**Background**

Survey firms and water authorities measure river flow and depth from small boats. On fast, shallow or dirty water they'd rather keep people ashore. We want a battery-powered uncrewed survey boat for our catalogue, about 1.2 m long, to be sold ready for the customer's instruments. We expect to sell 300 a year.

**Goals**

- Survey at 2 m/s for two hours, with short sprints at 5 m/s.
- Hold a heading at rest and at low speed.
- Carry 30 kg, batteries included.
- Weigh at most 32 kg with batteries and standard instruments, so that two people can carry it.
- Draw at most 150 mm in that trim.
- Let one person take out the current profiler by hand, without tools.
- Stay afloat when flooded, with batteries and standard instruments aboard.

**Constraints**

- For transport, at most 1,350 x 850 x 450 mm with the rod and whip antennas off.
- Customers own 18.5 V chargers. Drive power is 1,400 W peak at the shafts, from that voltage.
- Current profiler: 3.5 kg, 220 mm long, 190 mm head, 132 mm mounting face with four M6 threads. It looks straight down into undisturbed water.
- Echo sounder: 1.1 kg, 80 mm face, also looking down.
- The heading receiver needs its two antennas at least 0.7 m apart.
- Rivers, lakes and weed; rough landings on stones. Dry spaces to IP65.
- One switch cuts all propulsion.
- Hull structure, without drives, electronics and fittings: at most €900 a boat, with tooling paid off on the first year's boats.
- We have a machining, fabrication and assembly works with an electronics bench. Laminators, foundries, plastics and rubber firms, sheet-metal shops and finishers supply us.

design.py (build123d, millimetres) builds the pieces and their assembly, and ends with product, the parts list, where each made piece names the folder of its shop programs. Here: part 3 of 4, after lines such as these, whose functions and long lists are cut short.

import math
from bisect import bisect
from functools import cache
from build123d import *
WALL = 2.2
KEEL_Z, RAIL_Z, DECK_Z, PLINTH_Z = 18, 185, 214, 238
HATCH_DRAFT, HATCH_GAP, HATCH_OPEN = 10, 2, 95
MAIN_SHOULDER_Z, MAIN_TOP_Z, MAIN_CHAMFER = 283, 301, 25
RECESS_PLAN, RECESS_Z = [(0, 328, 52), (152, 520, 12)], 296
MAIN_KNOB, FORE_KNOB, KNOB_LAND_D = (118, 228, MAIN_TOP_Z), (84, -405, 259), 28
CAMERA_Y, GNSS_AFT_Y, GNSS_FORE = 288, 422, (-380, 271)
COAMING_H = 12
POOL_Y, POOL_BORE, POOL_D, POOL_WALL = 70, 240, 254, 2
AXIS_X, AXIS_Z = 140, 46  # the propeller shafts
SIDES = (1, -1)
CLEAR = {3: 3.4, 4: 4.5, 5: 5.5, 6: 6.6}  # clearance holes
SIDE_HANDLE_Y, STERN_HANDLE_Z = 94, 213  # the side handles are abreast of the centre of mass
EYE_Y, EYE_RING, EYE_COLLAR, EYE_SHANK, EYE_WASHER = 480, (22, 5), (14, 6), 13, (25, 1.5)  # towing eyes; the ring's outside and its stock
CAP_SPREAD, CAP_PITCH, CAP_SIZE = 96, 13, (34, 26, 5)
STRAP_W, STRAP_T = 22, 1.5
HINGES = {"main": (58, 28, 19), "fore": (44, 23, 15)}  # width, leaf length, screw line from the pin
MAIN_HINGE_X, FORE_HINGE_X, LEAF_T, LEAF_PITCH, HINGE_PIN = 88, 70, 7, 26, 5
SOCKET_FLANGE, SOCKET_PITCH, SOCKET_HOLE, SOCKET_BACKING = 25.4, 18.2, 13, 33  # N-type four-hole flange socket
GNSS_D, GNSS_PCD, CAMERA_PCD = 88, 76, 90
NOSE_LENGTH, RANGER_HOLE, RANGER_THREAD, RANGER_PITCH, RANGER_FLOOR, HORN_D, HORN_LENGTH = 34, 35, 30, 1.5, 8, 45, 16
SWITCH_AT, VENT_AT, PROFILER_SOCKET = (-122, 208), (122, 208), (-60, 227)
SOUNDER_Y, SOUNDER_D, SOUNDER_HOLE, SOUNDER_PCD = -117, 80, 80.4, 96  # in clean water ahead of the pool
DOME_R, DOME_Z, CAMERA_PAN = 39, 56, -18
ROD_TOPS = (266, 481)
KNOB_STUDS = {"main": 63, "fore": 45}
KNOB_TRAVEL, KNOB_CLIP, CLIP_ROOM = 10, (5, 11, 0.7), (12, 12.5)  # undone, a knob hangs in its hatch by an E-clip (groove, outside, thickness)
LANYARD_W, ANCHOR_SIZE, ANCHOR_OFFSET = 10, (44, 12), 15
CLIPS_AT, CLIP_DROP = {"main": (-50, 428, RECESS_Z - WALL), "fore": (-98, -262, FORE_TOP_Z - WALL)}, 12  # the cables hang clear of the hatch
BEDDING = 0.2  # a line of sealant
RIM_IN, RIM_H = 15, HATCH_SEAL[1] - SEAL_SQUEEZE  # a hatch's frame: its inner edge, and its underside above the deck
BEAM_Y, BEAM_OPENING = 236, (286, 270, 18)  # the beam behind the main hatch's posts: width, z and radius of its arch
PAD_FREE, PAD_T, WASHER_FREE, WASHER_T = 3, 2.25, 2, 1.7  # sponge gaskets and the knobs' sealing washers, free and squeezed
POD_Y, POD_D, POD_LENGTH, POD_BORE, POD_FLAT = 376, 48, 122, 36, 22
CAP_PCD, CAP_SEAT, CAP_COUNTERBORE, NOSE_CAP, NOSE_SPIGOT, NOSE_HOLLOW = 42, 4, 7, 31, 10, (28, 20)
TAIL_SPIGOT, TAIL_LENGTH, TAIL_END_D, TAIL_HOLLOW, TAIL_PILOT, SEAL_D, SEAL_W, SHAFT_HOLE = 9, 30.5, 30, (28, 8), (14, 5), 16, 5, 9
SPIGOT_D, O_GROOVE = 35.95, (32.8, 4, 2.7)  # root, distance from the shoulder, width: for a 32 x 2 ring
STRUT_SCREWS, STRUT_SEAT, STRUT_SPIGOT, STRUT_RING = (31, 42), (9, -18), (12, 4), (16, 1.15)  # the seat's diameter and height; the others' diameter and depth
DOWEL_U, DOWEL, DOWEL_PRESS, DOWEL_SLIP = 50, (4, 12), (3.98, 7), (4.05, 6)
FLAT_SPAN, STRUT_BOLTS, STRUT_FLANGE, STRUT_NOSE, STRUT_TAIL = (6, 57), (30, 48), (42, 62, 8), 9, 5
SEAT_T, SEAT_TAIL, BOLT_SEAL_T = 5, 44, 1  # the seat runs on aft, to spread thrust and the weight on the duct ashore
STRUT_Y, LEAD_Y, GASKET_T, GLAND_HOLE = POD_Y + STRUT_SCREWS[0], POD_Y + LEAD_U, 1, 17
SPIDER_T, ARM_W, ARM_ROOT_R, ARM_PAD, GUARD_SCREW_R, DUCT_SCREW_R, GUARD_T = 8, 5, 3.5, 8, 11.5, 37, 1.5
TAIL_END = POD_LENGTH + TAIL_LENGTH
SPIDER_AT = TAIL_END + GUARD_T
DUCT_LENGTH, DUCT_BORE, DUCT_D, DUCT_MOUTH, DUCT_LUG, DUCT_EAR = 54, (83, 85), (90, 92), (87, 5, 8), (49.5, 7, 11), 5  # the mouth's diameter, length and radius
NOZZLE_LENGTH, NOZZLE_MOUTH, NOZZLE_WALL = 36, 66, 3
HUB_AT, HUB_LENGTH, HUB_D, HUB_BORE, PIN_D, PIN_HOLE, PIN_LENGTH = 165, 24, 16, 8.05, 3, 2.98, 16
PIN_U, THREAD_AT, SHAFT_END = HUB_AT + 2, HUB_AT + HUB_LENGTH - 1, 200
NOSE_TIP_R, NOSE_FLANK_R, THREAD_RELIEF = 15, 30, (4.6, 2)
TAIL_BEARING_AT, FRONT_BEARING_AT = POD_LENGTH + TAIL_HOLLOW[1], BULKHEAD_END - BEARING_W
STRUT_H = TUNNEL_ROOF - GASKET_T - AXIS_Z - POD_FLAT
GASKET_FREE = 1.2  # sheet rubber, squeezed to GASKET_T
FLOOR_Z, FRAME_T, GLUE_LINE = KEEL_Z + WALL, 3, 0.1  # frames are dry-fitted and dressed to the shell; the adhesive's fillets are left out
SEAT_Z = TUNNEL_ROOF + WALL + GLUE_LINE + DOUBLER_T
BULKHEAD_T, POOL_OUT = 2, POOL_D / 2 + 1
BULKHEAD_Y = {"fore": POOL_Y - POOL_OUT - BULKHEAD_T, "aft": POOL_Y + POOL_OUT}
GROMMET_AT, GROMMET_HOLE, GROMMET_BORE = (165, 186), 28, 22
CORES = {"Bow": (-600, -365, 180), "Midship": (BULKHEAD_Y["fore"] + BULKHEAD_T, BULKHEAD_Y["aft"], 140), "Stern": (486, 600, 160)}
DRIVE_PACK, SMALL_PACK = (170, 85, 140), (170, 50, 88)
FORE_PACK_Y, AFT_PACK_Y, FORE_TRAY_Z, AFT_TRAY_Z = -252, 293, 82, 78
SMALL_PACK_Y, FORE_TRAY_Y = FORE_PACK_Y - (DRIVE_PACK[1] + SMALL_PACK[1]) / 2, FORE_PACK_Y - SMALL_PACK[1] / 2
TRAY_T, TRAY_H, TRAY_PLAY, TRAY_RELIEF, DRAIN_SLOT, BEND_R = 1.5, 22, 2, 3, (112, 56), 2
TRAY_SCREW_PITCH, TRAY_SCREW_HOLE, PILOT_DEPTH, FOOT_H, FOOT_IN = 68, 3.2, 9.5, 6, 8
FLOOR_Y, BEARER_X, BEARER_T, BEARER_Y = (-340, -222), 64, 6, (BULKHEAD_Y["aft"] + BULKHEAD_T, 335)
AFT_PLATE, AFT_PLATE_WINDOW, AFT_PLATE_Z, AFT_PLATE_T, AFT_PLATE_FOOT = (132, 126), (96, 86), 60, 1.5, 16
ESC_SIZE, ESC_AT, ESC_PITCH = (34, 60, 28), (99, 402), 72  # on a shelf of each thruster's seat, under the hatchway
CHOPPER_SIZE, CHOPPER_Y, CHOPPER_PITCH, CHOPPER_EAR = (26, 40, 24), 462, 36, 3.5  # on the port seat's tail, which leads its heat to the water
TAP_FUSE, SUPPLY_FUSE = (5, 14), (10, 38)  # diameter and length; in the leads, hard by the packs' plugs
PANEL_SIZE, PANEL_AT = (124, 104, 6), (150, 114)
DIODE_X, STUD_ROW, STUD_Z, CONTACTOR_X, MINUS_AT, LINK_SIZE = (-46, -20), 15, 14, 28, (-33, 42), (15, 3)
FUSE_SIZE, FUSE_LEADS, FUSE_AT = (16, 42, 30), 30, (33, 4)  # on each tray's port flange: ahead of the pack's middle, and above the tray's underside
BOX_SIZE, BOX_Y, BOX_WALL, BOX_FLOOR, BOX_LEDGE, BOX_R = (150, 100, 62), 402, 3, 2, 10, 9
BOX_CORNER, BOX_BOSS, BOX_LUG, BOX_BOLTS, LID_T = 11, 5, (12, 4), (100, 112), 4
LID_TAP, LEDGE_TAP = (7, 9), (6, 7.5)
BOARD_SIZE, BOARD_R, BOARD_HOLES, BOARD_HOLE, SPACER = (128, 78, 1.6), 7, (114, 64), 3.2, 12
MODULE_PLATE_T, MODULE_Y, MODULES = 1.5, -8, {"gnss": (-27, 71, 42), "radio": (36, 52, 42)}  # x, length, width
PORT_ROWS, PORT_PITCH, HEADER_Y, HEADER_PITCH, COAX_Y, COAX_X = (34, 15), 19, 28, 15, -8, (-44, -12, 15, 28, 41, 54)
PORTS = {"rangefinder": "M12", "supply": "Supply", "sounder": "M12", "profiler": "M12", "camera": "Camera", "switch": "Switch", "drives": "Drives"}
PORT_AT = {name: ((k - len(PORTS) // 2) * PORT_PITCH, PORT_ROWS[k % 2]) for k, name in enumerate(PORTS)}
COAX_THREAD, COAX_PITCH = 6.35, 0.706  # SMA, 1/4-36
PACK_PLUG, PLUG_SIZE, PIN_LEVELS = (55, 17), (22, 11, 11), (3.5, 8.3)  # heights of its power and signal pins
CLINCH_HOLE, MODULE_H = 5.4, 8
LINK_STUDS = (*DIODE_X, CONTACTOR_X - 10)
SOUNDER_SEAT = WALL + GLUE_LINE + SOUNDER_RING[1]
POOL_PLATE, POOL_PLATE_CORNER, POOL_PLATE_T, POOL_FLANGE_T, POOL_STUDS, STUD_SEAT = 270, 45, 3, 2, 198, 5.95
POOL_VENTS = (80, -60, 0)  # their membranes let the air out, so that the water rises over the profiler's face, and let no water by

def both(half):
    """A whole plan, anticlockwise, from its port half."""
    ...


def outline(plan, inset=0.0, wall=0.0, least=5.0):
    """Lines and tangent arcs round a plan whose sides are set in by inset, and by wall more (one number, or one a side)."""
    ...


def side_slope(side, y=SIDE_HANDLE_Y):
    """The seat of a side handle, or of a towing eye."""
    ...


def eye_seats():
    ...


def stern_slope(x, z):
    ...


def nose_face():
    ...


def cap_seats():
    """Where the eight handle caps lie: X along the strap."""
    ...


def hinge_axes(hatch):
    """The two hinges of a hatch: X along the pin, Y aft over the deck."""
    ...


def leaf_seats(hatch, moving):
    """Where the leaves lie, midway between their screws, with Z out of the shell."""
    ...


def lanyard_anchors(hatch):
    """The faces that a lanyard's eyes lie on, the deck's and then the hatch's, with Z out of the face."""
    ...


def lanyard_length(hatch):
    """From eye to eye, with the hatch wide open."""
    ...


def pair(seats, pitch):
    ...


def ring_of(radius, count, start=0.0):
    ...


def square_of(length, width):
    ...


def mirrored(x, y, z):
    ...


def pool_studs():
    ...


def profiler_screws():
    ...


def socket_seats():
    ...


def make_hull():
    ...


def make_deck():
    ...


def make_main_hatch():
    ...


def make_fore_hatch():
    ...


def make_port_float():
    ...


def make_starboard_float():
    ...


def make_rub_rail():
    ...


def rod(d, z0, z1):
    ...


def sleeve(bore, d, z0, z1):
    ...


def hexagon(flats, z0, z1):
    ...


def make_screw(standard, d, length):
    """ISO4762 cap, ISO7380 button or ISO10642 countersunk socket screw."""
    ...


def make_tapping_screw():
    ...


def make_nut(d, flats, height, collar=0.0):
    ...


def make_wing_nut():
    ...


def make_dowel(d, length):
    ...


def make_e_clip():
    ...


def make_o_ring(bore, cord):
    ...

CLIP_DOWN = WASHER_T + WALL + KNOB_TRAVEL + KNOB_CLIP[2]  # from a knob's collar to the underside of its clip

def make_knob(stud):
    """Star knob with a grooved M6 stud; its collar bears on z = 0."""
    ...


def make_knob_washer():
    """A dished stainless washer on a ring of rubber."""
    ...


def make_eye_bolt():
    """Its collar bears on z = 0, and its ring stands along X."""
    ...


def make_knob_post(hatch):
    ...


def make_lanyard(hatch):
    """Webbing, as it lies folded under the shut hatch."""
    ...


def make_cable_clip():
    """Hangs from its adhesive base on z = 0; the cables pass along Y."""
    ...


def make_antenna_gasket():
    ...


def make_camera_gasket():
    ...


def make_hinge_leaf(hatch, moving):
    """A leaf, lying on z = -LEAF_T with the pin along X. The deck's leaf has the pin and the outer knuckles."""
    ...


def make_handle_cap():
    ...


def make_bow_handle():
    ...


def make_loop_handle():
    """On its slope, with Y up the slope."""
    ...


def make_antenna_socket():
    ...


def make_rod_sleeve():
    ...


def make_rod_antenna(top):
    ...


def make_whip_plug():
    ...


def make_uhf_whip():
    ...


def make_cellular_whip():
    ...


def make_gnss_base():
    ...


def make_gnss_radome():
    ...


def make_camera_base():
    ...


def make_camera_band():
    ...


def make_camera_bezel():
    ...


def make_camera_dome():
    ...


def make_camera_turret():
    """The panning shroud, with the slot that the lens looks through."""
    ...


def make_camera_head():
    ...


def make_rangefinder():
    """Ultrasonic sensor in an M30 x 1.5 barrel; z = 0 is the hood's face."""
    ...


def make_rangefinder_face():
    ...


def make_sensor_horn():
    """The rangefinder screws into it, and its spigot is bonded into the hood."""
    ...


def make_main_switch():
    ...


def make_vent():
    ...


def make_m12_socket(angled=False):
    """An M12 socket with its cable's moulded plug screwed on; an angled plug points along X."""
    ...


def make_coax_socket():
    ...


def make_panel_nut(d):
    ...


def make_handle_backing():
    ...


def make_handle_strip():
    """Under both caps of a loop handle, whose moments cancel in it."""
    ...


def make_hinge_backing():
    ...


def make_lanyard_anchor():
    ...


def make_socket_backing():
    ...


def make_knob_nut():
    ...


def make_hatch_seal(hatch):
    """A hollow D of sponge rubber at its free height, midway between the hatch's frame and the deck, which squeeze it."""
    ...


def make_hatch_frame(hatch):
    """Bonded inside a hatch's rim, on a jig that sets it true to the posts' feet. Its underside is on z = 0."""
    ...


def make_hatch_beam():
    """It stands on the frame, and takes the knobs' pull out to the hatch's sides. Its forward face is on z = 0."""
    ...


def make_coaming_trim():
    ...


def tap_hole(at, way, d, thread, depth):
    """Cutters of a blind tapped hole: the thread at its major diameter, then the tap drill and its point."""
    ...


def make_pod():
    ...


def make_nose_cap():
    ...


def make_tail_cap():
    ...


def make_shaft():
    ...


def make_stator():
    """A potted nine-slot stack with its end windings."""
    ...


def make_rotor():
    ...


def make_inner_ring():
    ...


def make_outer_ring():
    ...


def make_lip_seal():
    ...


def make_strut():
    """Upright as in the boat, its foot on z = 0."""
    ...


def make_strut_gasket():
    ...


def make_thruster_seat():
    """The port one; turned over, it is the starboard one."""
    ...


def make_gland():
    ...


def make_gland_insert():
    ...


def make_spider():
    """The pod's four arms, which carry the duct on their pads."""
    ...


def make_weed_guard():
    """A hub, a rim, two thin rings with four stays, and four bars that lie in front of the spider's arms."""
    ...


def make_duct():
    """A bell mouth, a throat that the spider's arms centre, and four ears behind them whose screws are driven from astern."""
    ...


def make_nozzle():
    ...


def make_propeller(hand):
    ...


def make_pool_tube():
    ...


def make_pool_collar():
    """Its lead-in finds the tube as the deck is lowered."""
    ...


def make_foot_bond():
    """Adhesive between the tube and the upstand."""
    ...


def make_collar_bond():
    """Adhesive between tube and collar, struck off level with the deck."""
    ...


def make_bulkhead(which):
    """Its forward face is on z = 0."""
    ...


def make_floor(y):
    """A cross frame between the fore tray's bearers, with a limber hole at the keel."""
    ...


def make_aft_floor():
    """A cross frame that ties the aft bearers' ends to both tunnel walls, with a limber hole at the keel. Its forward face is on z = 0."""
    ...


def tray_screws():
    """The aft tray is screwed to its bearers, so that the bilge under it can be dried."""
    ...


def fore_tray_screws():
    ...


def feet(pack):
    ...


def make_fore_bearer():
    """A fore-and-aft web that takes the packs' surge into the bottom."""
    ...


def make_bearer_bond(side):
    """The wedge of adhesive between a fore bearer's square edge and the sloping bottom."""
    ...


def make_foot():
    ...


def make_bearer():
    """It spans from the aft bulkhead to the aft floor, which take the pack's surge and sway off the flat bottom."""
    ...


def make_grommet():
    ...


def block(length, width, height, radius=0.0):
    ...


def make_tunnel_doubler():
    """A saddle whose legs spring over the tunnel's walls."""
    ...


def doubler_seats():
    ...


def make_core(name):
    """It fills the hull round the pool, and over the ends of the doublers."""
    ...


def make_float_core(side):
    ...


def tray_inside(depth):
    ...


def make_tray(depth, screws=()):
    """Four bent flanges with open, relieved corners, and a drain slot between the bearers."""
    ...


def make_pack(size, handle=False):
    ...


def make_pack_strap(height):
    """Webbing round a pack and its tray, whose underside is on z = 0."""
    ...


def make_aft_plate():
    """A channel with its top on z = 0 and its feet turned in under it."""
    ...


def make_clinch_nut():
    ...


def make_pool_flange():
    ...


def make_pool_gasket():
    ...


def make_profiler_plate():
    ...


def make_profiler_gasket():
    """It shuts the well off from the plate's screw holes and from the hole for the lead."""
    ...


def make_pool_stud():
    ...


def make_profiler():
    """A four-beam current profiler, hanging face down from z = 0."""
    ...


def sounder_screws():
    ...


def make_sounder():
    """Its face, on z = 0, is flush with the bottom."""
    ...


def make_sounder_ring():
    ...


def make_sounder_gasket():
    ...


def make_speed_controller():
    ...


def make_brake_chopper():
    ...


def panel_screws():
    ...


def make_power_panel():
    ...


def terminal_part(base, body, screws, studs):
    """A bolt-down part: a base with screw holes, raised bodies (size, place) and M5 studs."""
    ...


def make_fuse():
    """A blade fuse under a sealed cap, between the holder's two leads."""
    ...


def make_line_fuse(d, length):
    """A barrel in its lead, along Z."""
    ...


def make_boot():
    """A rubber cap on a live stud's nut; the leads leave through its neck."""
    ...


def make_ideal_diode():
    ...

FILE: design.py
def make_contactor():
    return terminal_part(block(56, 16, 4, 3).moved(Pos(0, -14)), [((36, 58, STUD_Z), (0, -5)), ((36, 38, 32), (0, -15))], [(23, -14), (-23, -14)], [(10, STUD_ROW), (-10, STUD_ROW)])


def make_minus_post():
    return terminal_part(block(38, 14, 4, 3), [((16, 14, STUD_Z), (0, 0))], [(14, 0), (-14, 0)], [(0, 0)])


def make_link_bar():
    with BuildPart() as bar:
        with BuildSketch():
            with Locations(((LINK_STUDS[0] + LINK_STUDS[-1]) / 2, 0)):
                RectangleRounded(LINK_STUDS[-1] - LINK_STUDS[0] + LINK_SIZE[0], LINK_SIZE[0], 3)
            with Locations([(x, 0) for x in LINK_STUDS]):
                Circle(CLEAR[5] / 2, mode=Mode.SUBTRACT)
        extrude(amount=LINK_SIZE[1])
    return bar.part


def lid_screws():
    length, width = (size - BOX_WALL - BOX_BOSS for size in BOX_SIZE[:2])
    return [*square_of(length - 2, width - 2), Pos(0, width / 2), Pos(0, -width / 2)]


def box_rooms():
    """The housing's room above the board's ledges, and the well between them."""
    x, y = BOX_SIZE[0] / 2 - BOX_WALL, BOX_SIZE[1] / 2 - BOX_WALL
    room = [(x, y - BOX_CORNER), (x - BOX_CORNER, y), (14, y), (5, y - BOX_BOSS)]
    well = [(x - 2, y - 3 * BOX_CORNER), (x - 3 * BOX_CORNER, y - BOX_BOSS - 2)]
    return [Face(outline(both([*((u, -v, BOX_R) for u, v in reversed(plan)), *((u, v, BOX_R) for u, v in plan)]))) for plan in (room, well)]


def make_controller_housing():
    length, width, height = BOX_SIZE
    room, well = box_rooms()
    with BuildPart() as housing:
        add(block(*BOX_SIZE, 6))
        add(block(length, width + 2 * BOX_LUG[0], BOX_LUG[1], 6))
        extrude(room.moved(Pos(0, 0, BOX_LEDGE)), height, mode=Mode.SUBTRACT)
        extrude(well.moved(Pos(0, 0, BOX_FLOOR)), height, mode=Mode.SUBTRACT)
        add([rod(CLEAR[4], 0, BOX_LUG[1]).moved(p) for p in square_of(*BOX_BOLTS)], mode=Mode.SUBTRACT)
        add([tap_hole(p.position + Vector(0, 0, height), (0, 0, -1), 3, *LID_TAP) for p in lid_screws()], mode=Mode.SUBTRACT)
        add([tap_hole(p.position + Vector(0, 0, BOX_LEDGE), (0, 0, -1), 3, *LEDGE_TAP) for p in square_of(*BOARD_HOLES)], mode=Mode.SUBTRACT)
    return housing.part


def make_controller_lid():
    with BuildPart() as lid:
        add(block(*BOX_SIZE[:2], LID_T, 6))
        add([rod(CLEAR[3], 0, LID_T).moved(p) for p in lid_screws()], mode=Mode.SUBTRACT)
        add([rod(12, 0, LID_T).moved(Pos(*at)) for at in PORT_AT.values()], mode=Mode.SUBTRACT)
        add([rod(COAX_THREAD, 0, LID_T).moved(Pos(x, COAX_Y)) for x in COAX_X], mode=Mode.SUBTRACT)
    return lid.part


def make_lid_gasket():
    with BuildPart() as gasket:
        with BuildSketch():
            RectangleRounded(*BOX_SIZE[:2], 6)
            add(box_rooms()[0], mode=Mode.SUBTRACT)
            with Locations(lid_screws()):
                Circle(CLEAR[3] / 2, mode=Mode.SUBTRACT)
        extrude(amount=GASKET_FREE)
    return gasket.part


def make_autopilot_board():
    with BuildPart() as board:
        add(block(*BOARD_SIZE, BOARD_R))
        add([rod(BOARD_HOLE, 0, BOARD_SIZE[2]).moved(p) for p in square_of(*BOARD_HOLES)], mode=Mode.SUBTRACT)
    return board.part


def make_spacer():
    with BuildPart() as spacer:
        add(hexagon(5.5, 0, SPACER))
        add(rod(3, -6, 0))
        add(rod(3, SPACER - 7, SPACER), mode=Mode.SUBTRACT)
    return spacer.part


def module_screws():
    return [Pos(x + side * (length / 2 - 4), MODULE_Y + side * (width / 2 - 4)) for x, length, width in MODULES.values() for side in SIDES]


def make_module_plate():
    with BuildPart() as plate:
        with BuildSketch():
            RectangleRounded(*BOARD_SIZE[:2], BOARD_R)
            with Locations((0, BOARD_SIZE[1] / 2)):
                RectangleRounded(BOARD_HOLES[0] - 8, 46, 4, mode=Mode.SUBTRACT)  # way for the pigtails
            with Locations([*square_of(*BOARD_HOLES), *module_screws()]):
                Circle(CLEAR[3] / 2, mode=Mode.SUBTRACT)
        extrude(amount=MODULE_PLATE_T)
    return plate.part


def make_module(name):
    """A shielded radio module on a tapped base."""
    _, length, width = MODULES[name]
    with BuildPart() as module:
        add(block(length, width, 6, 2))
        add(block(length - 6, width - 16, MODULE_H, 1))
        add([rod(3, 0, 6).moved(Pos(side * (length / 2 - 4), side * (width / 2 - 4))) for side in SIDES], mode=Mode.SUBTRACT)
    return module.part


# ================================================================ Assembly
FLIP = Rot(180, 0, 0)
UPRIGHT = Rot(90, 0, 0)
AFT = Plane((0, 0, 0), (-1, 0, 0), (0, 1, 0)).location
MOVING_LEAF = Rot(90 + HATCH_DRAFT, 0, 0) * Rot(0, 180, 0)


def up(z):
    return Pos(0, 0, z)


def each(seats, places):
    return [seat * place for seat in seats for place in places]


def copies(piece, places):
    return [place * piece for place in places]


def named(piece, *numbers):
    return [f"{piece}-{n}" for n in numbers]


def first(piece, count, skip=0):
    return named(piece, *range(skip + 1, skip + count + 1))


if __name__ == "__main__":
    pods = [p * AFT for p in mirrored(AXIS_X, POD_Y, AXIS_Z)]
    struts = mirrored(AXIS_X, STRUT_Y, AXIS_Z + POD_FLAT)
    seats = mirrored(AXIS_X, STRUT_Y, SEAT_Z)
    glands = mirrored(AXIS_X, LEAD_Y, SEAT_Z + SEAT_T)
    spiders = each(pods, [up(SPIDER_AT)])
    bearings = each(pods, [up(FRONT_BEARING_AT), up(TAIL_BEARING_AT)])
    caps = cap_seats()
    loops = [p.location for p in (side_slope(1), side_slope(-1), stern_slope(0, STERN_HANDLE_Z))]
    leaves = [*leaf_seats("main", False), *leaf_seats("fore", False), *leaf_seats("main", True), *leaf_seats("fore", True)]
    sockets = each(socket_seats(), [up(BEDDING)])
    masts = each(sockets, [up(17)])
    gnss = each([Pos(0, *GNSS_FORE), Pos(0, GNSS_AFT_Y, RECESS_Z)], [up(PAD_T)])

    knobs = each([*mirrored(*MAIN_KNOB), *mirrored(*FORE_KNOB)], [up(WASHER_T)])
    anchors = [*lanyard_anchors("main"), *lanyard_anchors("fore")]
    camera, nose = Pos(0, CAMERA_Y, MAIN_TOP_Z + PAD_T), nose_face().offset(BEDDING).location
    look = Rot(0, 0, CAMERA_PAN)
    switch, vent = stern_slope(*SWITCH_AT).location, stern_slope(*VENT_AT).location
    deck_socket = Pos(*PROFILER_SOCKET, PLINTH_Z + COAMING_H)
    pool = Pos(0, POOL_Y, PLINTH_Z)
    plate = pool * up(POOL_FLANGE_T + PAD_T)
    pool_vents = each([plate * up(POOL_PLATE_T)], mirrored(*POOL_VENTS))
    sounder = Pos(0, SOUNDER_Y, KEEL_Z)
    fore_tray, aft_tray = Pos(0, FORE_TRAY_Y, FORE_TRAY_Z), Pos(0, AFT_PACK_Y, AFT_TRAY_Z)
    berths = [Pos(0, FORE_PACK_Y, FORE_TRAY_Z), aft_tray, Pos(0, SMALL_PACK_Y, FORE_TRAY_Z) * Rot(0, 0, 180)]
    packs, pack_sizes = each(berths, [up(TRAY_T + FOOT_H)]), (DRIVE_PACK, DRIVE_PACK, SMALL_PACK)
    mouths = [pack * Pos(PACK_PLUG[0] + PLUG_SIZE[0] / 2, PACK_PLUG[1], size[2]) for pack, size in zip(packs, pack_sizes)]
    fuses = each(berths[:2], [Pos(tray_inside(0)[0] / 2 + TRAY_T + FUSE_SIZE[0] / 2, -FUSE_AT[0], FUSE_AT[1])])
    tap_fuses, supply_fuse = each(mouths[:2], [up(PIN_LEVELS[1]) * Rot(0, 90, 0)]), mouths[2] * up(PLUG_SIZE[2] / 2) * Rot(0, 90, 0)
    escs, chopper = mirrored(*ESC_AT, SEAT_Z + SEAT_T), Pos(AXIS_X, CHOPPER_Y, SEAT_Z + SEAT_T)
    fore_and_aft = Rot(0, 0, 90) * UPRIGHT * up(-BEARER_T / 2)
    panel = Pos(PANEL_AT[0], BULKHEAD_Y["aft"] + BULKHEAD_T + PANEL_SIZE[2], PANEL_AT[1]) * AFT
    studs = [*((x, end * STUD_ROW) for end in SIDES for x in DIODE_X), (CONTACTOR_X - 10, STUD_ROW), (CONTACTOR_X + 10, STUD_ROW), MINUS_AT]
    terminals = [panel * Pos(x, y, STUD_Z + LINK_SIZE[1] * (x in LINK_STUDS and y == STUD_ROW)) for x, y in studs]
    box = Pos(0, BOX_Y, AFT_PLATE_Z)
    board, lid = box * up(BOX_LEDGE), box * up(BOX_SIZE[2] + GASKET_T)
    shelf = board * up(BOARD_SIZE[2] + SPACER)
    ports = {kind: [lid * Pos(*PORT_AT[name], LID_T) for name in PORTS if PORTS[name] == kind] for kind in PORTS.values()}
    squeezed = up((GASKET_T - GASKET_FREE) / 2)
    assembly = Compound(children=[
        Pos() * make_hull(),  # Hull-1
        Pos() * make_deck(),  # Deck-1
        Pos() * make_port_float(),  # Port float-1
        Pos() * make_starboard_float(),  # Starboard float-1
        Pos() * make_float_core(1),  # Port float core-1
        Pos() * make_float_core(-1),  # Starboard float core-1
        Pos() * make_rub_rail(),  # Rub rail-1
        Pos(0, POOL_Y) * make_pool_tube(),  # Pool tube-1
        pool * up(-WALL) * make_pool_collar(),  # Pool collar-1
        Pos() * make_foot_bond(),  # Foot bond-1
        Pos(0, POOL_Y) * make_collar_bond(),  # Collar bond-1
        Pos(0, BULKHEAD_Y["fore"]) * UPRIGHT * make_bulkhead("fore"),  # Fore bulkhead-1
        Pos(0, BULKHEAD_Y["aft"]) * UPRIGHT * make_bulkhead("aft"),  # Aft bulkhead-1
        *copies(make_grommet(), [p * AFT for y in BULKHEAD_Y.values() for p in mirrored(GROMMET_AT[0], y, GROMMET_AT[1])]),  # Grommet
        Pos() * make_core("Bow"),  # Bow core-1
        Pos() * make_core("Midship"),  # Midship core-1
        Pos() * make_core("Stern"),  # Stern core-1
        Pos(0, FLOOR_Y[0]) * UPRIGHT * make_floor(FLOOR_Y[0]),  # First floor-1
        Pos(0, FLOOR_Y[1]) * UPRIGHT * make_floor(FLOOR_Y[1]),  # Second floor-1
        Pos(0, BEARER_Y[1]) * UPRIGHT * make_aft_floor(),  # Aft floor-1
        *copies(make_bearer(), each(mirrored(BEARER_X, sum(BEARER_Y) / 2, FLOOR_Z), [fore_and_aft])),  # Bearer
        *copies(make_fore_bearer(), each(mirrored(BEARER_X, 0, 0), [fore_and_aft])),  # Fore bearer
        Pos() * make_bearer_bond(1),  # Port bearer bond-1
        Pos() * make_bearer_bond(-1),  # Starboard bearer bond-1
        fore_tray * make_tray(DRIVE_PACK[1] + SMALL_PACK[1], fore_tray_screws()),  # Fore tray-1
        aft_tray * make_tray(DRIVE_PACK[1], tray_screws()),  # Aft tray-1
        *copies(make_tapping_screw(), [*each([aft_tray * up(TRAY_T)], tray_screws()), *each([fore_tray * up(TRAY_T)], fore_tray_screws())]),  # Tray screw
        *copies(make_foot(), [berth * up(TRAY_T) * p * FLIP for berth, size in zip(berths, pack_sizes) for p in feet(size)]),  # Pack foot
        *copies(make_pack(DRIVE_PACK, handle=True), packs[:2]),  # Drive pack
        packs[2] * make_pack(SMALL_PACK),  # Electronics pack-1
        berths[0] * make_pack_strap(DRIVE_PACK[2]),  # Fore strap-1
        berths[1] * make_pack_strap(DRIVE_PACK[2]),  # Aft strap-1
        berths[2] * make_pack_strap(SMALL_PACK[2]),  # Short strap-1
        sounder * make_sounder(),  # Echo sounder-1
        sounder * up(WALL + GLUE_LINE) * make_sounder_ring(),  # Sounder ring-1
        sounder * up(SOUNDER_SEAT) * make_sounder_gasket(),  # Sounder gasket-1
        *copies(make_screw("ISO10642", 3, 12), each([sounder * FLIP], sounder_screws())),  # Sounder screw
        # Thrusters, port then starboard
        *copies(make_pod(), pods),  # Pod
        *copies(make_stator(), pods),  # Stator
        *copies(make_rotor(), pods),  # Rotor
        *copies(make_shaft(), pods),  # Propeller shaft
        *copies(make_inner_ring(), bearings),  # Bearing inner ring
        *copies(make_outer_ring(), bearings),  # Bearing outer ring
        *copies(make_nose_cap(), pods),  # Nose cap
        *copies(make_tail_cap(), pods),  # Tail cap
        *copies(make_o_ring(32, 2), each(pods, [up(O_GROOVE[1] + O_GROOVE[2] / 2), up(POD_LENGTH - O_GROOVE[1] - O_GROOVE[2] / 2)])),  # Cap ring
        *copies(make_lip_seal(), each(pods, [up(TAIL_END - 2 - SEAL_W), up(TAIL_END - 4 - 2 * SEAL_W)])),  # Shaft seal
        *copies(make_screw("ISO4762", 3, 10), each(each(pods, [up(-CAP_SEAT) * FLIP]), ring_of(CAP_PCD / 2, 2))),  # Nose screw
        *copies(make_spider(), spiders),  # Spider
        *copies(make_screw("ISO4762", 3, 10), each(each(pods, [up(POD_LENGTH + CAP_SEAT)]), ring_of(CAP_PCD / 2, 4))),  # Tail screw
        *copies(make_weed_guard(), spiders),  # Weed guard
        *copies(make_screw("ISO7380", 3, 16), each(each(spiders, [up(SPIDER_T)]), ring_of(GUARD_SCREW_R, 4))),  # Guard screw
        *copies(make_dowel(PIN_D, PIN_LENGTH), each(pods, [up(PIN_U) * Rot(0, 90, 0) * up(-PIN_LENGTH / 2)])),  # Drive pin
        pods[0] * up(HUB_AT) * make_propeller(-1),  # Port propeller-1
        pods[1] * up(HUB_AT) * make_propeller(1),  # Starboard propeller-1
        *copies(sleeve(6.4, 12, 0, 1.6), each(pods, [up(HUB_AT + HUB_LENGTH)])),  # Propeller washer
        *copies(make_nut(6, 10, 5.2, 1.8), each(pods, [up(HUB_AT + HUB_LENGTH + 1.6)])),  # Propeller nut
        *copies(make_duct(), spiders),  # Duct
        *copies(make_screw("ISO7380", 3, 12), each(each(spiders, [up(SPIDER_T + DUCT_EAR)]), ring_of(DUCT_SCREW_R, 4))),  # Duct screw
        *copies(make_nozzle(), each(spiders, [up(DUCT_LENGTH)])),  # Nozzle
        *copies(make_tapping_screw(), each(each(spiders, [up(DUCT_LENGTH + NOZZLE_WALL)]), ring_of(DUCT_LUG[0], 4, 45))),  # Nozzle screw
        *copies(make_strut(), struts),  # Strut
        *copies(make_o_ring(12, 1.5), mirrored(AXIS_X, LEAD_Y, AXIS_Z + POD_FLAT - STRUT_RING[1] / 2)),  # Strut ring
        *copies(make_dowel(*DOWEL), mirrored(AXIS_X, POD_Y + DOWEL_U, AXIS_Z + POD_FLAT + DOWEL_PRESS[1] - DOWEL[1])),  # Strut dowel
        *copies(make_screw("ISO4762", 5, 50), each(pods, [Pos(0, STRUT_SEAT[1], u) * UPRIGHT for u in STRUT_SCREWS])),  # Strut screw
        *copies(make_strut_gasket(), each(struts, [up(STRUT_H) * squeezed])),  # Strut gasket
        *copies(make_tunnel_doubler(), doubler_seats()),  # Tunnel doubler
        *copies(make_thruster_seat(), [seats[0], seats[1] * up(SEAT_T) * Rot(0, 180, 0)]),  # Thruster seat
        *copies(sleeve(5, 10, 0, BOLT_SEAL_T), each(each(seats, [up(SEAT_T)]), square_of(*STRUT_BOLTS))),  # Bolt seal
        *copies(make_screw("ISO4762", 5, 20), each(each(seats, [up(SEAT_T + BOLT_SEAL_T)]), square_of(*STRUT_BOLTS))),  # Thruster bolt
        *copies(make_gland(), glands),  # Gland
        *copies(make_gland_insert(), glands),  # Gland insert
        # Power and control
        box * make_aft_plate(),  # Aft plate-1
        *copies(make_clinch_nut(), [box * p * up(-AFT_PLATE_T) * FLIP for p in square_of(*BOX_BOLTS)]),  # Clinch nut
        *copies(make_speed_controller(), escs),  # Speed controller
        *copies(make_screw("ISO4762", 4, 8), [*each([box * up(BOX_LUG[1])], square_of(*BOX_BOLTS)), *each(escs, [Pos(0, end * ESC_PITCH / 2, 3) for end in SIDES])]),  # Plate screw
        chopper * make_brake_chopper(),  # Brake chopper-1
        *copies(make_screw("ISO4762", 4, 8), pair([chopper * up(CHOPPER_EAR)], CHOPPER_PITCH)),  # Chopper screw
        *copies(make_fuse(), fuses),  # Fuse
        *copies(make_line_fuse(*TAP_FUSE), tap_fuses),  # Tap fuse
        supply_fuse * make_line_fuse(*SUPPLY_FUSE),  # Supply fuse-1
        panel * make_power_panel(),  # Power panel-1
        *copies(make_ideal_diode(), [panel * Pos(x, 0) for x in DIODE_X]),  # Ideal diode
        panel * Pos(CONTACTOR_X, 0) * make_contactor(),  # Contactor-1
        panel * Pos(*MINUS_AT) * make_minus_post(),  # Minus post-1
        *copies(make_tapping_screw(), each([panel * up(4)], panel_screws())),  # Panel screw
        panel * Pos(0, STUD_ROW, STUD_Z) * make_link_bar(),  # Link bar-1
        *copies(make_nut(5, 8, 4.7, 1.5), terminals),  # Terminal nut
        *copies(make_boot(), terminals[:-1]),  # Terminal boot
        box * make_controller_housing(),  # Controller housing-1
        board * make_autopilot_board(),  # Autopilot board-1
        *copies(make_spacer(), each([board * up(BOARD_SIZE[2])], square_of(*BOARD_HOLES))),  # Spacer
        shelf * make_module_plate(),  # Module plate-1
        shelf * Pos(MODULES["gnss"][0], MODULE_Y, MODULE_PLATE_T) * make_module("gnss"),  # GNSS receiver-1
        shelf * Pos(MODULES["radio"][0], MODULE_Y, MODULE_PLATE_T) * make_module("radio"),  # Radio module-1
        *copies(make_screw("ISO7380", 3, 6), [*(shelf * p * FLIP for p in module_screws()), *each([shelf * up(MODULE_PLATE_T)], square_of(*BOARD_HOLES))]),  # Module screw
        box * up(BOX_SIZE[2]) * squeezed * make_lid_gasket(),  # Lid gasket-1
        lid * make_controller_lid(),  # Controller lid-1
        *copies(make_screw("ISO4762", 3, 10), each([lid * up(LID_T)], lid_screws())),  # Lid screw
        *copies(make_m12_socket(), ports["M12"]),  # M12 socket
        ports["Supply"][0] * make_m12_socket(),  # Supply socket-1
        ports["Camera"][0] * make_m12_socket(),  # Camera socket-1
        ports["Switch"][0] * make_m12_socket(),  # Switch socket-1
        ports["Drives"][0] * make_m12_socket(),  # Drives socket-1
        *copies(make_coax_socket(), [lid * Pos(x, COAX_Y, LID_T) for x in COAX_X]),  # Coaxial socket
        # Pool
        pool * make_pool_flange(),  # Pool flange-1
        *copies(make_pool_stud(), each([pool], pool_studs())),  # Pool stud
        pool * up(POOL_FLANGE_T) * make_pool_gasket(),  # Pool gasket-1
        plate * make_profiler_plate(),  # Profiler plate-1
        plate * up(-GASKET_T) * squeezed * make_profiler_gasket(),  # Profiler gasket-1
        plate * up(-GASKET_T) * make_profiler(),  # Current profiler-1
        *copies(make_screw("ISO7380", 6, 12), each([plate * up(POOL_PLATE_T)], profiler_screws())),  # Profiler screw
        *copies(make_vent(), pool_vents),  # Pool vent
        *copies(make_wing_nut(), each([plate * up(POOL_PLATE_T)], pool_studs())),  # Wing nut
        # Deck
        Pos() * make_coaming_trim(),  # Coaming trim-1
        Pos() * make_bow_handle(),  # Bow handle-1
        *copies(make_loop_handle(), loops),  # Loop handle
        *copies(make_handle_cap(), each(caps, [up(STRAP_T)])),  # Handle cap
        *copies(make_handle_backing(), each(caps[:2], [up(-WALL - 3 * BEDDING)])),  # Handle backing
        *copies(make_handle_strip(), each(loops, [up(-WALL)])),  # Handle strip
        *copies(make_screw("ISO4762", 4, 16), pair(each(caps, [up(STRAP_T + CAP_SIZE[2])]), CAP_PITCH)),  # Handle screw
        *copies(make_eye_bolt(), eye_seats()),  # Eye bolt
        *copies(sleeve(5.3, EYE_WASHER[0], -EYE_WASHER[1], 0), each(eye_seats(), [up(-WALL)])),  # Eye washer
        *copies(make_nut(5, 8, 4.7, 1.5), each(eye_seats(), [up(-WALL - EYE_WASHER[1]) * FLIP])),  # Eye nut
        *copies(make_antenna_socket(), sockets),  # Antenna socket
        *copies(make_screw("ISO7380", 3, 10), each(each(sockets, [up(2.5)]), square_of(SOCKET_PITCH, SOCKET_PITCH))),  # Socket screw
        *copies(make_socket_backing(), each(socket_seats(), [up(-WALL - GLUE_LINE)])),  # Socket backing
        masts[0] * make_whip_plug(),  # Cellular whip plug-1
        masts[1] * make_whip_plug(),  # UHF whip plug-1
        masts[0] * make_cellular_whip(),  # Cellular whip-1
        masts[1] * make_uhf_whip(),  # UHF whip-1
        masts[2] * make_rod_sleeve(),  # Short rod sleeve-1
        masts[3] * make_rod_sleeve(),  # Tall rod sleeve-1
        masts[2] * make_rod_antenna(ROD_TOPS[0]),  # Short rod antenna-1
        masts[3] * make_rod_antenna(ROD_TOPS[1]),  # Tall rod antenna-1
        switch * make_main_switch(),  # Main switch-1
        switch * up(-WALL - 3) * make_panel_nut(19),  # Switch nut-1
        vent * make_vent(),  # Vent-1
        deck_socket * make_m12_socket(angled=True),  # Deck socket-1
        *copies(make_panel_nut(12), [*each([vent, deck_socket], [up(-WALL - 3)]), *each(pool_vents, [up(-POOL_PLATE_T - 3)])]),  # Panel nut
        *copies(make_knob_nut(), [*mirrored(*MAIN_KNOB[:2], PLINTH_Z + COAMING_H - WALL), *mirrored(*FORE_KNOB[:2], DECK_Z + COAMING_H - WALL)]),  # Knob nut
        # Hatches
        Pos() * make_main_hatch(),  # Main hatch-1
        Pos() * make_fore_hatch(),  # Fore hatch-1
        up(PLINTH_Z + RIM_H) * make_hatch_frame("main"),  # Hatch frame-1
        up(DECK_Z + RIM_H) * make_hatch_frame("fore"),  # Fore frame-1
        Pos(0, BEAM_Y) * UPRIGHT * make_hatch_beam(),  # Hatch beam-1
        Pos() * make_hatch_seal("main"),  # Main seal-1
        Pos() * make_hatch_seal("fore"),  # Fore seal-1
        *copies(make_hinge_leaf("main", False), hinge_axes("main")),  # Main hinge base
        *copies(make_hinge_leaf("main", True), each(hinge_axes("main"), [MOVING_LEAF])),  # Main hinge leaf
        *copies(make_hinge_leaf("fore", False), hinge_axes("fore")),  # Fore hinge base
        *copies(make_hinge_leaf("fore", True), each(hinge_axes("fore"), [MOVING_LEAF])),  # Fore hinge leaf
        *copies(make_hinge_backing(), each(leaves, [up(-WALL)])),  # Hinge backing
        *copies(make_screw("ISO10642", 4, 16), pair([leaf * up(LEAF_T + BEDDING * (k > 3)) for k, leaf in enumerate(leaves)], LEAF_PITCH)),  # Hinge screw
        *copies(make_knob(KNOB_STUDS["main"]), knobs[:2]),  # Main knob
        *copies(make_knob(KNOB_STUDS["fore"]), knobs[2:]),  # Fore knob
        *copies(make_knob_washer(), knobs),  # Knob washer
        *copies(make_e_clip(), each(knobs, [up(-CLIP_DOWN)])),  # Knob clip
        *copies(make_knob_post("main"), mirrored(*MAIN_KNOB[:2], 0)),  # Main post
        *copies(make_knob_post("fore"), mirrored(*FORE_KNOB[:2], 0)),  # Fore post
        *copies(make_lanyard_anchor(), each(anchors, [Pos(-ANCHOR_OFFSET, 0)])),  # Lanyard anchor
        Pos() * make_lanyard("main"),  # Main lanyard-1
        Pos() * make_lanyard("fore"),  # Fore lanyard-1
        *copies(make_screw("ISO7380", 4, 6), each(anchors, [up(STRAP_T)])),  # Lanyard screw
        *copies(make_cable_clip(), [Pos(*at) for at in CLIPS_AT.values()]),  # Cable clip
        *copies(make_antenna_gasket(), gnss),  # Antenna gasket
        *copies(make_gnss_base(), gnss),  # GNSS antenna base
        *copies(make_gnss_radome(), gnss),  # GNSS radome
        *copies(make_screw("ISO10642", 4, 14), each(each(gnss, [up(4)]), ring_of(GNSS_PCD / 2, 4, 45))),  # Antenna screw
        *copies(make_nut(4, 7, 3.2, 1.8), [p * FLIP for p in each(each(gnss, [up(-WALL - PAD_T)]), ring_of(GNSS_PCD / 2, 4, 45))]),  # Antenna nut
        nose * make_sensor_horn(),  # Sensor horn-1
        nose * make_rangefinder(),  # Rangefinder-1
        nose * make_rangefinder_face(),  # Rangefinder face-1
        camera * make_camera_gasket(),  # Camera gasket-1
        camera * make_camera_base(),  # Camera base-1
        camera * make_camera_band(),  # Camera band-1
        camera * make_camera_bezel(),  # Camera bezel-1
        camera * make_camera_dome(),  # Camera dome-1
        camera * look * make_camera_turret(),  # Camera turret-1
        camera * look * up(DOME_Z) * make_camera_head(),  # Camera head-1
        *copies(make_screw("ISO7380", 4, 12), [camera * up(-WALL - PAD_T) * p * FLIP for p in ring_of(CAMERA_PCD / 2, 3, 90)]),  # Camera screw
    ])

    # ---------------------------------------------------------------- Pieces
    YELLOW, BLACK, WHITE, STEEL, RUBBER = "#f29c07 plastic", "black plastic", "white plastic", "stainless steel", "black rubber"
    ALLOY, SHEET, EPDM, BLACK_ANODISED = "aluminium 6061-T6", "aluminium 5052-H32", "rubber EPDM", "#1e1f21 anodised aluminium"
    MADE = {
        ("ASA", YELLOW): ["Hull", "Deck", "Port float", "Starboard float", "Main hatch", "Fore hatch", "Pool tube", "Tunnel doubler", "Main post", "Fore post"],
        ("ABS", "light grey plastic"): ["Pool collar", "Fore bulkhead", "Aft bulkhead", "First floor", "Second floor", "Aft floor", "Bearer", "Fore bearer", "Power panel", "Sounder ring"],
        ("ABS", BLACK): ["Hatch frame", "Fore frame"],
        ("ABS", YELLOW): ["Hatch beam"],
        ("foam", RUBBER): ["Antenna gasket", "Camera gasket", "Sounder gasket", "Pool gasket"],  # closed-cell EPDM sponge
        (SHEET, "aluminium"): ["Fore tray", "Aft tray", "Aft plate", "Module plate", "Handle backing", "Handle strip", "Hinge backing", "Socket backing", "Lanyard anchor", "Thruster seat"],
        (SHEET, BLACK_ANODISED): ["Pool flange", "Profiler plate"],
        (ALLOY, BLACK_ANODISED): ["Pod", "Nose cap", "Tail cap", "Spider", "Strut"],
        (ALLOY, "aluminium"): ["Controller housing", "Controller lid", "Sensor horn"],
        ("stainless steel 316", STEEL): ["Propeller shaft", "Weed guard", "Knob nut"],
        ("PA6-GF30", BLACK): ["Port propeller", "Starboard propeller", "Duct"],
        ("ASA", WHITE): ["Nozzle"],
        (EPDM, RUBBER): ["Strut gasket", "Lid gasket", "Profiler gasket"],
        ("copper", "red paint"): ["Link bar"],
        ("FR4", "green plastic"): ["Autopilot board"],
    }
    STANDARD = {
        "Sounder screw": "ISO10642 M3x12", "Duct screw": "ISO7380 M3x12", "Hinge screw": "ISO10642 M4x16", "Antenna screw": "ISO10642 M4x14",
        "Nose screw": "ISO4762 M3x10", "Lid screw": "ISO4762 M3x10", "Strut screw": "ISO4762 M5x50", "Thruster bolt": "ISO4762 M5x20", "Plate screw": "ISO4762 M4x8",
        "Tail screw": "ISO4762 M3x10", "Guard screw": "ISO7380 M3x16", "Module screw": "ISO7380 M3x6", "Socket screw": "ISO7380 M3x10",
        "Handle screw": "ISO4762 M4x16", "Camera screw": "ISO7380 M4x12", "Profiler screw": "ISO7380 M6x12", "Lanyard screw": "ISO7380 M4x6",
        "Nozzle screw": "TAPPING 2.9x9.5", "Panel screw": "TAPPING 2.9x9.5", "Tray screw": "TAPPING 2.9x9.5", "Drive pin": "ISO2338 3x16", "Pool stud": "STUD M6x20", "Clinch nut": "CLINCH M4",
        "Propeller washer": "ISO7089 M6", "Propeller nut": "ISO7040 M6", "Antenna nut": "ISO10511 M4",
        "Terminal nut": "ISO7040 M5", "Eye nut": "ISO7040 M5", "Chopper screw": "ISO4762 M4x8", "Wing nut": "DIN315 M6", "Strut dowel": "ISO2338 4x12", "Knob clip": "DIN6799 5",
    }

    def bought(name, finish, material, grams, *threads, **more):
        return {"bought": name, "finish": finish, "material": material, "grams": grams, **({"threads": list(threads)} if threads else {}), **more}

    def thread(male, d, pitch, z0, z1, at=Pos()):
        return {"male": male, "d": d, "pitch": pitch, "from": [*(at * up(z0)).position], "to": [*(at * up(z1)).position]}

    MOTOR = "frameless brushless inner-rotor motor 36 mm, 18.5 V 700 W 7000 rpm, sensorless"
    BEARING = "deep-groove ball bearing 698-2RS, 8 x 19 x 6, sealed"
    GLAND = "cable gland M16 x 1.5, IP68, with a three-hole insert for 3.4 mm leads"
    FOAM = "two-part polyurethane resin, poured and foamed"
    ADHESIVE = "two-part methacrylate resin, a gap-filling adhesive, poured"
    DOME = "pan-tilt dome camera 131 mm, 12-24 V 9 W, IP66, with its stepper drives"
    RANGER = "ultrasonic rangefinder M30, 9-30 V 0.5 W, RS485, IP67"
    GNSS = "GNSS antenna 63 mm on a flange, 5 V 0.2 W, IP67"
    SHORT_ROD, TALL_ROD = (f"glass-fibre rod antenna 2.4 GHz, {gain} dBi, N plug" for gain in (5, 8))
    CELLULAR, UHF = "4G whip antenna, N plug", "UHF whip antenna 410-470 MHz, N plug"
    MAIN_HINGE, FORE_HINGE = (f"torque hinge {HINGES[h][0]} mm, {torque} N m, nylon with stainless pin" for h, torque in zip(HINGES, (2, 0.8)))
    N_PLUG = thread(False, 16, 1.058, 0, -8)  # N type, 5/8-24
    pieces = {name: {"folder": name.lower().replace(" ", "_"), "material": material, "finish": finish} for (material, finish), names in MADE.items() for name in names}
    pieces |= {name: {"bought": size, "finish": STEEL, "material": "stainless steel 316"} for name, size in STANDARD.items()}
    pieces |= {
        "Cap ring": {"bought": "ORING 32x2", "material": "rubber NBR"},
        "Strut ring": {"bought": "ORING 12x1.5", "material": "rubber NBR"},
        "Pack foot": {"bought": "FOOT 12x6", "finish": RUBBER},
        "Bolt seal": bought("bonded seal M5, stainless washer 10 x 1 with NBR lip", STEEL, "stainless steel 316", 0.4),
        "Cable clip": bought("adhesive cable clip 20 x 20", BLACK, "PA6", 1),
        **{f"{hatch.title()} lanyard": bought(f"polyester webbing lanyard {LANYARD_W} wide, {lanyard_length(hatch):.0f} between its eyelets", "black fabric", "fabric", 6) for hatch in HINGES},
        "Gland": bought(GLAND, BLACK, "PA6", 8, thread(True, 16, 1.5, 0, -8)),
        "Gland insert": bought(GLAND, RUBBER, "rubber NBR", 1),
        **{f"{name} core": bought(FOAM, "white foam", "foam", grams) for name, grams in (("Port float", 25), ("Starboard float", 25), ("Bow", 115), ("Midship", 200), ("Stern", 124))},  # 33 g a litre
        **{f"{place} bond": bought(ADHESIVE, WHITE, "resin", grams) for place, grams in (("Foot", 24), ("Collar", 13), ("Port bearer", 1.5), ("Starboard bearer", 1.5))},  # 1 g a millilitre
        "Rub rail": bought("EPDM edge profile 15 x 14, 3.3 m", "#35373a rubber", EPDM, 420),
        "Coaming trim": bought("EPDM edge profile 9 x 6, 0.9 m", RUBBER, EPDM, 40),
        "Main seal": bought("soft EPDM sponge hollow D profile 9 x 10, 1.7 m", RUBBER, "foam", 39),
        "Fore seal": bought("soft EPDM sponge hollow D profile 9 x 10, 1.1 m", RUBBER, "foam", 25),
        "Grommet": bought("rubber grommet 22 x 28 x 2", RUBBER, EPDM, 4),
        "Drive pack": bought("lithium-ion battery pack 18.5 V 40 Ah with protection board, thermistor and AS150U anti-spark plug with signal pins", "dark blue plastic", "ABS", 4000),
        "Electronics pack": bought("lithium-ion battery pack 18.5 V 15 Ah with protection board, thermistor and XT60 plug", "dark blue plastic", "ABS", 1500),
        **{f"{end} strap": bought("hook-and-loop webbing strap 22 x 750", "black fabric", "fabric", 14) for end in ("Fore", "Aft")},
        "Short strap": bought("hook-and-loop webbing strap 22 x 650", "black fabric", "fabric", 12),
        "Echo sounder": bought("echo sounder 200 kHz, 10-30 V 5 W, RS232, urethane face", BLACK, "TPU", 1100,
                               *(thread(False, 3, 0.5, SOUNDER_SEAT, SOUNDER_SEAT + 8, p) for p in sounder_screws())),
        "Current profiler": bought("acoustic Doppler current profiler 1200 kHz, 11-24 V 3 W", "#8b93a3 plastic", "acetal (POM)", 3500,
                                   *(thread(False, 6, 1, 0, -14, p) for p in profiler_screws())),
        "Stator": bought(MOTOR, "copper", "electrical steel M270-35A", 215),
        "Rotor": bought(MOTOR, "nickel", "magnet", 62),
        "Bearing inner ring": bought(BEARING, "steel", "bearing steel 100Cr6", 2.5),
        "Bearing outer ring": bought(BEARING, "steel", "bearing steel 100Cr6", 4.7),
        "Shaft seal": bought("radial lip seal 8x16x5 NBR, stainless spring", RUBBER, "rubber NBR", 1.5),
        "Speed controller": bought("brushless speed controller 12-26 V 60 A, reversible, potted on a cold plate, with I2t current limit and telemetry, cuts off when commands cease", BLACK_ANODISED, ALLOY, 120),
        "Fuse": bought("MAXI blade fuse 80 A 32 V in a sealed in-line holder", "red plastic", "PA6-GF30 V0", 32),
        "Tap fuse": bought("axial fuse 0.5 A 32 V, breaks 300 A, sleeved into the lead", "red plastic", "PA6 V0", 1),
        "Supply fuse": bought("ceramic fuse 5 x 20, 3 A, in a sealed in-line holder", "red plastic", "PA6-GF30 V0", 7),
        "Brake chopper": bought("brake chopper, cuts in at 23 V, 50 A pulses into its own 0.47 ohm resistor, potted on a cold plate", BLACK_ANODISED, ALLOY, 55),
        "Terminal boot": bought("insulating boot for an M5 stud", "red rubber", EPDM, 1),

        "Ideal diode": bought("ideal-diode module 30 V 100 A, 0.4 milliohm, potted", BLACK, "PA6-GF30 V0", 38, *(thread(True, 5, 0.8, STUD_Z, STUD_Z + 12, Pos(0, end * STUD_ROW)) for end in SIDES)),
        "Contactor": bought("sealed contactor 150 A with precharge resistor, coil 18 V 2 W", BLACK, "PA6-GF30 V0", 110, *(thread(True, 5, 0.8, STUD_Z, STUD_Z + 12, Pos(side * 10, STUD_ROW)) for side in SIDES)),
        "Minus post": bought("terminal post M5, 100 A", BLACK, "PA6-GF30 V0", 14, thread(True, 5, 0.8, STUD_Z, STUD_Z + 12)),
        "Spacer": bought(f"hexagon spacer M3 x {SPACER}, male-female", "brass", "brass C360", 2.5, thread(True, 3, 0.5, 0, -6), thread(False, 3, 0.5, SPACER, SPACER - 7)),
        **{piece: bought(name, "tin", ALLOY, 35, *(thread(False, 3, 0.5, 0, 6, Pos(side * (MODULES[key][1] / 2 - 4), side * (MODULES[key][2] / 2 - 4))) for side in SIDES))
           for piece, key, name in (("GNSS receiver", "gnss", "dual-antenna RTK GNSS receiver module, 5 V 2 W"), ("Radio module", "radio", "4G, UHF and 2.4 GHz radio module with Ethernet switch, 5 V 4 W"))},
        **{f"{kind} socket": bought(f"M12 panel socket, {coding}, IP67, with its {shape} plug", "nickel", "brass C360", 14, thread(True, 12, 1, 0, -9)) for kind, coding, shape in (
            ("M12", "A-coded, 4 poles", "straight"), ("Deck", "A-coded, 4 poles", "angled"), ("Camera", "A-coded, 8 poles", "straight"), ("Drives", "A-coded, 12 poles", "straight"),
            ("Switch", "B-coded, 5 poles", "straight"), ("Supply", "T-coded, 4 poles, 12 A", "straight"))},
        "Coaxial socket": bought("SMA bulkhead socket, IP67, with its plug", "gold", "brass C360", 5, thread(True, COAX_THREAD, COAX_PITCH, 0, -8)),
        "Panel nut": bought("panel locknut M12 x 1", "nickel", "brass C360", 2, thread(False, 12, 1, 0, 3)),
        "Switch nut": bought("panel locknut M19 x 1", "nickel", "brass C360", 3, thread(False, 19, 1, 0, 3)),
        "Main switch": bought("latching push switch 19 mm, 36 V 5 A, IP67, with red and green status ring", STEEL, "stainless steel 316", 22, thread(True, 19, 1, 0, -24)),
        "Vent": bought("membrane vent M12 x 1", YELLOW, "PA6", 3, thread(True, 12, 1, 0, -9)),
        "Pool vent": bought("high-flow membrane vent M12 x 1, watertight to 0.5 bar", BLACK, "PA6", 3, thread(True, 12, 1, 0, -9)),
        "Bow handle": bought("strap handle, ribbed rubber grip on 22 mm webbing", "#2b2c2e rubber", "TPE", 38),
        "Loop handle": bought("strap handle, ribbed rubber grip on 22 mm webbing, short, rated 330 N", "#2b2c2e rubber", "TPE", 38),
        "Handle cap": bought("strap handle end cap", BLACK, "PA6-GF30", 5),
        "Eye bolt": bought(f"eye bolt M5 x {EYE_SHANK} with collar, stainless, blackened", "blackened steel", "stainless steel 316", 15, thread(True, 5, 0.8, 0, -EYE_SHANK)),
        "Eye washer": bought("penny washer 5.3 x 25 x 1.5", STEEL, "stainless steel 316", 5.5),
        "Antenna socket": bought("N socket, four-hole flange, IP67", "nickel", "brass C360", 30, thread(True, 16, 1.058, 17, 8)),
        "Cellular whip plug": bought(CELLULAR, "nickel", "brass C360", 14, N_PLUG),
        "UHF whip plug": bought(UHF, "nickel", "brass C360", 14, N_PLUG),
        "Cellular whip": bought(CELLULAR, BLACK, "TPU", 24),
        "UHF whip": bought(UHF, BLACK, "TPU", 26),
        "Short rod sleeve": bought(SHORT_ROD, BLACK, ALLOY, 35, N_PLUG),
        "Tall rod sleeve": bought(TALL_ROD, BLACK, ALLOY, 35, N_PLUG),
        "Short rod antenna": bought(SHORT_ROD, "#7a7e84 plastic", "PA6-GF30", 40),
        "Tall rod antenna": bought(TALL_ROD, "#7a7e84 plastic", "PA6-GF30", 75),
        "Main hinge base": bought(MAIN_HINGE, BLACK, "PA6-GF30", 24),
        "Main hinge leaf": bought(MAIN_HINGE, BLACK, "PA6-GF30", 16),
        "Fore hinge base": bought(FORE_HINGE, BLACK, "PA6-GF30", 16),
        "Fore hinge leaf": bought(FORE_HINGE, BLACK, "PA6-GF30", 10),
        **{f"{hatch.title()} knob": bought(f"captive star knob 30 mm, stainless stud M6 x {stud}, grooved for its clip", BLACK, "PA6-GF30", 20, thread(True, 6, 1, 0, -stud)) for hatch, stud in KNOB_STUDS.items()},
        "Knob washer": bought("sealing washer 6 x 22 x 2, EPDM bonded to a stainless dish", STEEL, EPDM, 2.3),
        "GNSS antenna base": bought(GNSS, "aluminium", ALLOY, 90),
        "GNSS radome": bought(GNSS, WHITE, "ASA", 35),
        "Rangefinder": bought(RANGER, BLACK, "PBT-GF30", 45, thread(True, RANGER_THREAD, RANGER_PITCH, RANGER_FLOOR, -22)),
        "Rangefinder face": bought(RANGER, STEEL, "stainless steel 316", 3),
        "Camera base": bought(DOME, WHITE, ALLOY, 290, *(thread(False, 4, 0.7, 0, 10, p) for p in ring_of(CAMERA_PCD / 2, 3, 90))),
        "Camera band": bought(DOME, BLACK, "PC", 60),
        "Camera bezel": bought(DOME, WHITE, "PC", 20),
        "Camera dome": bought(DOME, "clear", "PC", 30),
        "Camera turret": bought(DOME, BLACK, "PC", 90),
        "Camera head": bought(DOME, "dark grey plastic", "PC", 60),
    }
    pieces["Propeller shaft"]["threads"] = [thread(True, 6, 1, SHAFT_END, THREAD_AT + THREAD_RELIEF[1])]

    # ---------------------------------------------------------------- Bodies, joins and joints
    THRUSTERS = {1: "Port", 2: "Starboard"}
    KNOBS = {"Main knob-1": "port main knob", "Main knob-2": "starboard main knob", "Fore knob-1": "port fore knob", "Fore knob-2": "starboard fore knob"}
    WING_NUTS = {f"Wing nut-{n}": f"wing nut {n}" for n in range(1, 5)}

    def own(piece, n, count):
        """The copies of a piece that belong to thruster, hatch or antenna n."""
        return first(piece, count, (n - 1) * count)

    camera_case = ["Camera base-1", "Camera band-1", "Camera bezel-1", "Camera dome-1"]
    bodies = {
        "hull": ["Hull-1"],
        **{f"{side.lower()} propeller": [f"{side} propeller-1", *own("Bearing inner ring", n, 2), *(f"{p}-{n}" for p in ("Propeller shaft", "Rotor", "Drive pin", "Propeller washer", "Propeller nut"))]
           for n, side in THRUSTERS.items()},
        "main hatch": ["Main hatch-1", "Hatch frame-1", "Hatch beam-1", "Main seal-1", *first("Main hinge leaf", 2), *first("Hinge backing", 2, 4), *first("Hinge screw", 4, 8), *camera_case, *first("Camera screw", 3),
                       *first("Main post", 2), "Lanyard anchor-2", "Lanyard screw-2", "Cable clip-1",
                       "Camera gasket-1", "Antenna gasket-2", "GNSS antenna base-2", "GNSS radome-2", *own("Antenna screw", 2, 4), *own("Antenna nut", 2, 4)],
        "fore hatch": ["Fore hatch-1", "Fore frame-1", "Fore seal-1", *first("Fore hinge leaf", 2), *first("Hinge backing", 2, 6), *first("Hinge screw", 4, 12), "Sensor horn-1", "Rangefinder-1", "Rangefinder face-1",
                       *first("Fore post", 2), "Lanyard anchor-4", "Lanyard screw-4", "Cable clip-2",
                       "Antenna gasket-1", "GNSS antenna base-1", "GNSS radome-1", *own("Antenna screw", 1, 4), *own("Antenna nut", 1, 4)],
        "camera turret": ["Camera turret-1"],
        "camera head": ["Camera head-1"],
        "profiler": ["Profiler plate-1", "Profiler gasket-1", "Current profiler-1", *first("Profiler screw", 4), *first("Pool vent", 2), *first("Panel nut", 2, 2)],
        **{body: [copy, f"Knob washer-{n}", f"Knob clip-{n}"] for n, (copy, body) in enumerate(KNOBS.items(), 1)},
        **{body: [copy] for copy, body in WING_NUTS.items()},
    }

    def joined(how, base, *others):
        return [[base, other, how] if how == "tie" else [other, base, how] for other in others]

    joins = [
        *joined("glue", "Hull-1", "Deck-1", "Port float-1", "Starboard float-1", "Rub rail-1", "Pool tube-1", "Fore bulkhead-1", "Aft bulkhead-1",
                "First floor-1", "Second floor-1", "Aft floor-1", *first("Bearer", 2), "Aft plate-1", *first("Tunnel doubler", 2), "Sounder ring-1", "Foot bond-1", *(f"{name} core-1" for name in CORES)),
        *joined("glue", "Deck-1", "Fore bulkhead-1", "Aft bulkhead-1", "Pool collar-1", "Pool flange-1", "Coaming trim-1", *first("Handle backing", 2), *first("Handle strip", 3),
                *first("Hinge backing", 4), *first("Knob nut", 4), *first("Socket backing", 4), *named("Lanyard anchor", 1, 3)),
        *joined("glue", "Pool tube-1", "Foot bond-1", "Collar bond-1", "Midship core-1"),
        *joined("glue", "Collar bond-1", "Pool collar-1", "Deck-1", "Pool flange-1"),
        *([f"Thruster seat-{n}", f"Tunnel doubler-{n}", "glue"] for n in THRUSTERS),
        *joined("glue", "Deck-1", *first("Antenna socket", 4), "Main switch-1", "Vent-1", "Deck socket-1", *first("Eye bolt", 2), *first("Eye washer", 2)),
        *joined("glue", "Profiler plate-1", *first("Pool vent", 2)),
        *([f"Gland-{n}", f"Thruster seat-{n}", "glue"] for n in THRUSTERS),
        *(join for n in range(1, 5) for join in joined("glue", f"Antenna socket-{n}", *own("Socket screw", n, 4))),
        *joined("glue", "Main hatch-1", *first("Main hinge leaf", 2)),
        *joined("glue", "Fore hatch-1", *first("Fore hinge leaf", 2)),
        *joined("glue", "Sensor horn-1", "Rangefinder-1"),
        # Bonded
        *joined("glue", "Aft bulkhead-1", "Power panel-1"),
        *joined("glue", "Fore tray-1", *own("Pack foot", 1, 4), *own("Pack foot", 3, 4), "Fuse-1"),
        *joined("glue", "Aft tray-1", *own("Pack foot", 2, 4), "Fuse-2"),
        *joined("glue", "Fore frame-1", "Fore seal-1"),
        *joined("glue", "Hatch frame-1", "Main seal-1", "Hatch beam-1"),
        *joined("glue", "Main hatch-1", "Hatch frame-1", "Hatch beam-1", *first("Hinge backing", 2, 4), *first("Main post", 2), "Lanyard anchor-2", "Cable clip-1"),
        *joined("glue", "Fore hatch-1", "Fore frame-1", "Sensor horn-1", *first("Hinge backing", 2, 6), *first("Fore post", 2), "Lanyard anchor-4", "Cable clip-2"),
        *joined("glue", "Pool flange-1", "Pool gasket-1"),
        *([f"Lanyard screw-{n}", f"Lanyard anchor-{n}", "glue"] for n in range(1, 5)),  # threadlocker
        *([f"Tap fuse-{n}", f"Drive pack-{n}", "glue"] for n in (1, 2)), ["Supply fuse-1", "Electronics pack-1", "glue"],
        # Clinched; the metal that flows under the stud's head and into the nut's groove is left out
        *joined("press", "Pool flange-1", *first("Pool stud", 4)),
        *joined("press", "Aft plate-1", *first("Clinch nut", 4)),
        *([f"Terminal boot-{n}", f"Terminal nut-{n}", "press"] for n in range(1, len(terminals))),
        # Each strap closes on itself by hook and loop
        *joined("tie", "Fore strap-1", "Drive pack-1", "Fore tray-1"), *joined("tie", "Aft strap-1", "Drive pack-2", "Aft tray-1"),
        *joined("tie", "Short strap-1", "Electronics pack-1", "Fore tray-1"),
        *([f"{size} rod antenna-1", f"{size} rod sleeve-1", "glue"] for size in ("Short", "Tall")),
    ]
    for n, side in THRUSTERS.items():
        joins += [[f"{side} bearer bond-1", "Hull-1", "glue"], *joined("glue", f"Fore bearer-{n}", f"{side} bearer bond-1", "First floor-1", "Second floor-1"),
                  *joined("glue", f"Bearer-{n}", "Aft bulkhead-1", "Aft floor-1"),
                  [f"{side} float core-1", f"{side} float-1", "glue"], [f"Stator-{n}", f"Pod-{n}", "glue"], [f"Rotor-{n}", f"Propeller shaft-{n}", "glue"],
                  *joined("press", f"Propeller shaft-{n}", f"Drive pin-{n}", *own("Bearing inner ring", n, 2)), *joined("press", f"Tail cap-{n}", *own("Shaft seal", n, 2)),
                  [f"Strut dowel-{n}", f"Strut-{n}", "press"]]

    def point(place):
        return [*place.position]

    KNOB_TURNS, NUT_TURNS = KNOB_TRAVEL * 360, 14 * 360
    undone = {hatch: {f"{body}.turn": KNOB_TURNS for body in KNOBS.values() if hatch in body} for hatch in HINGES}
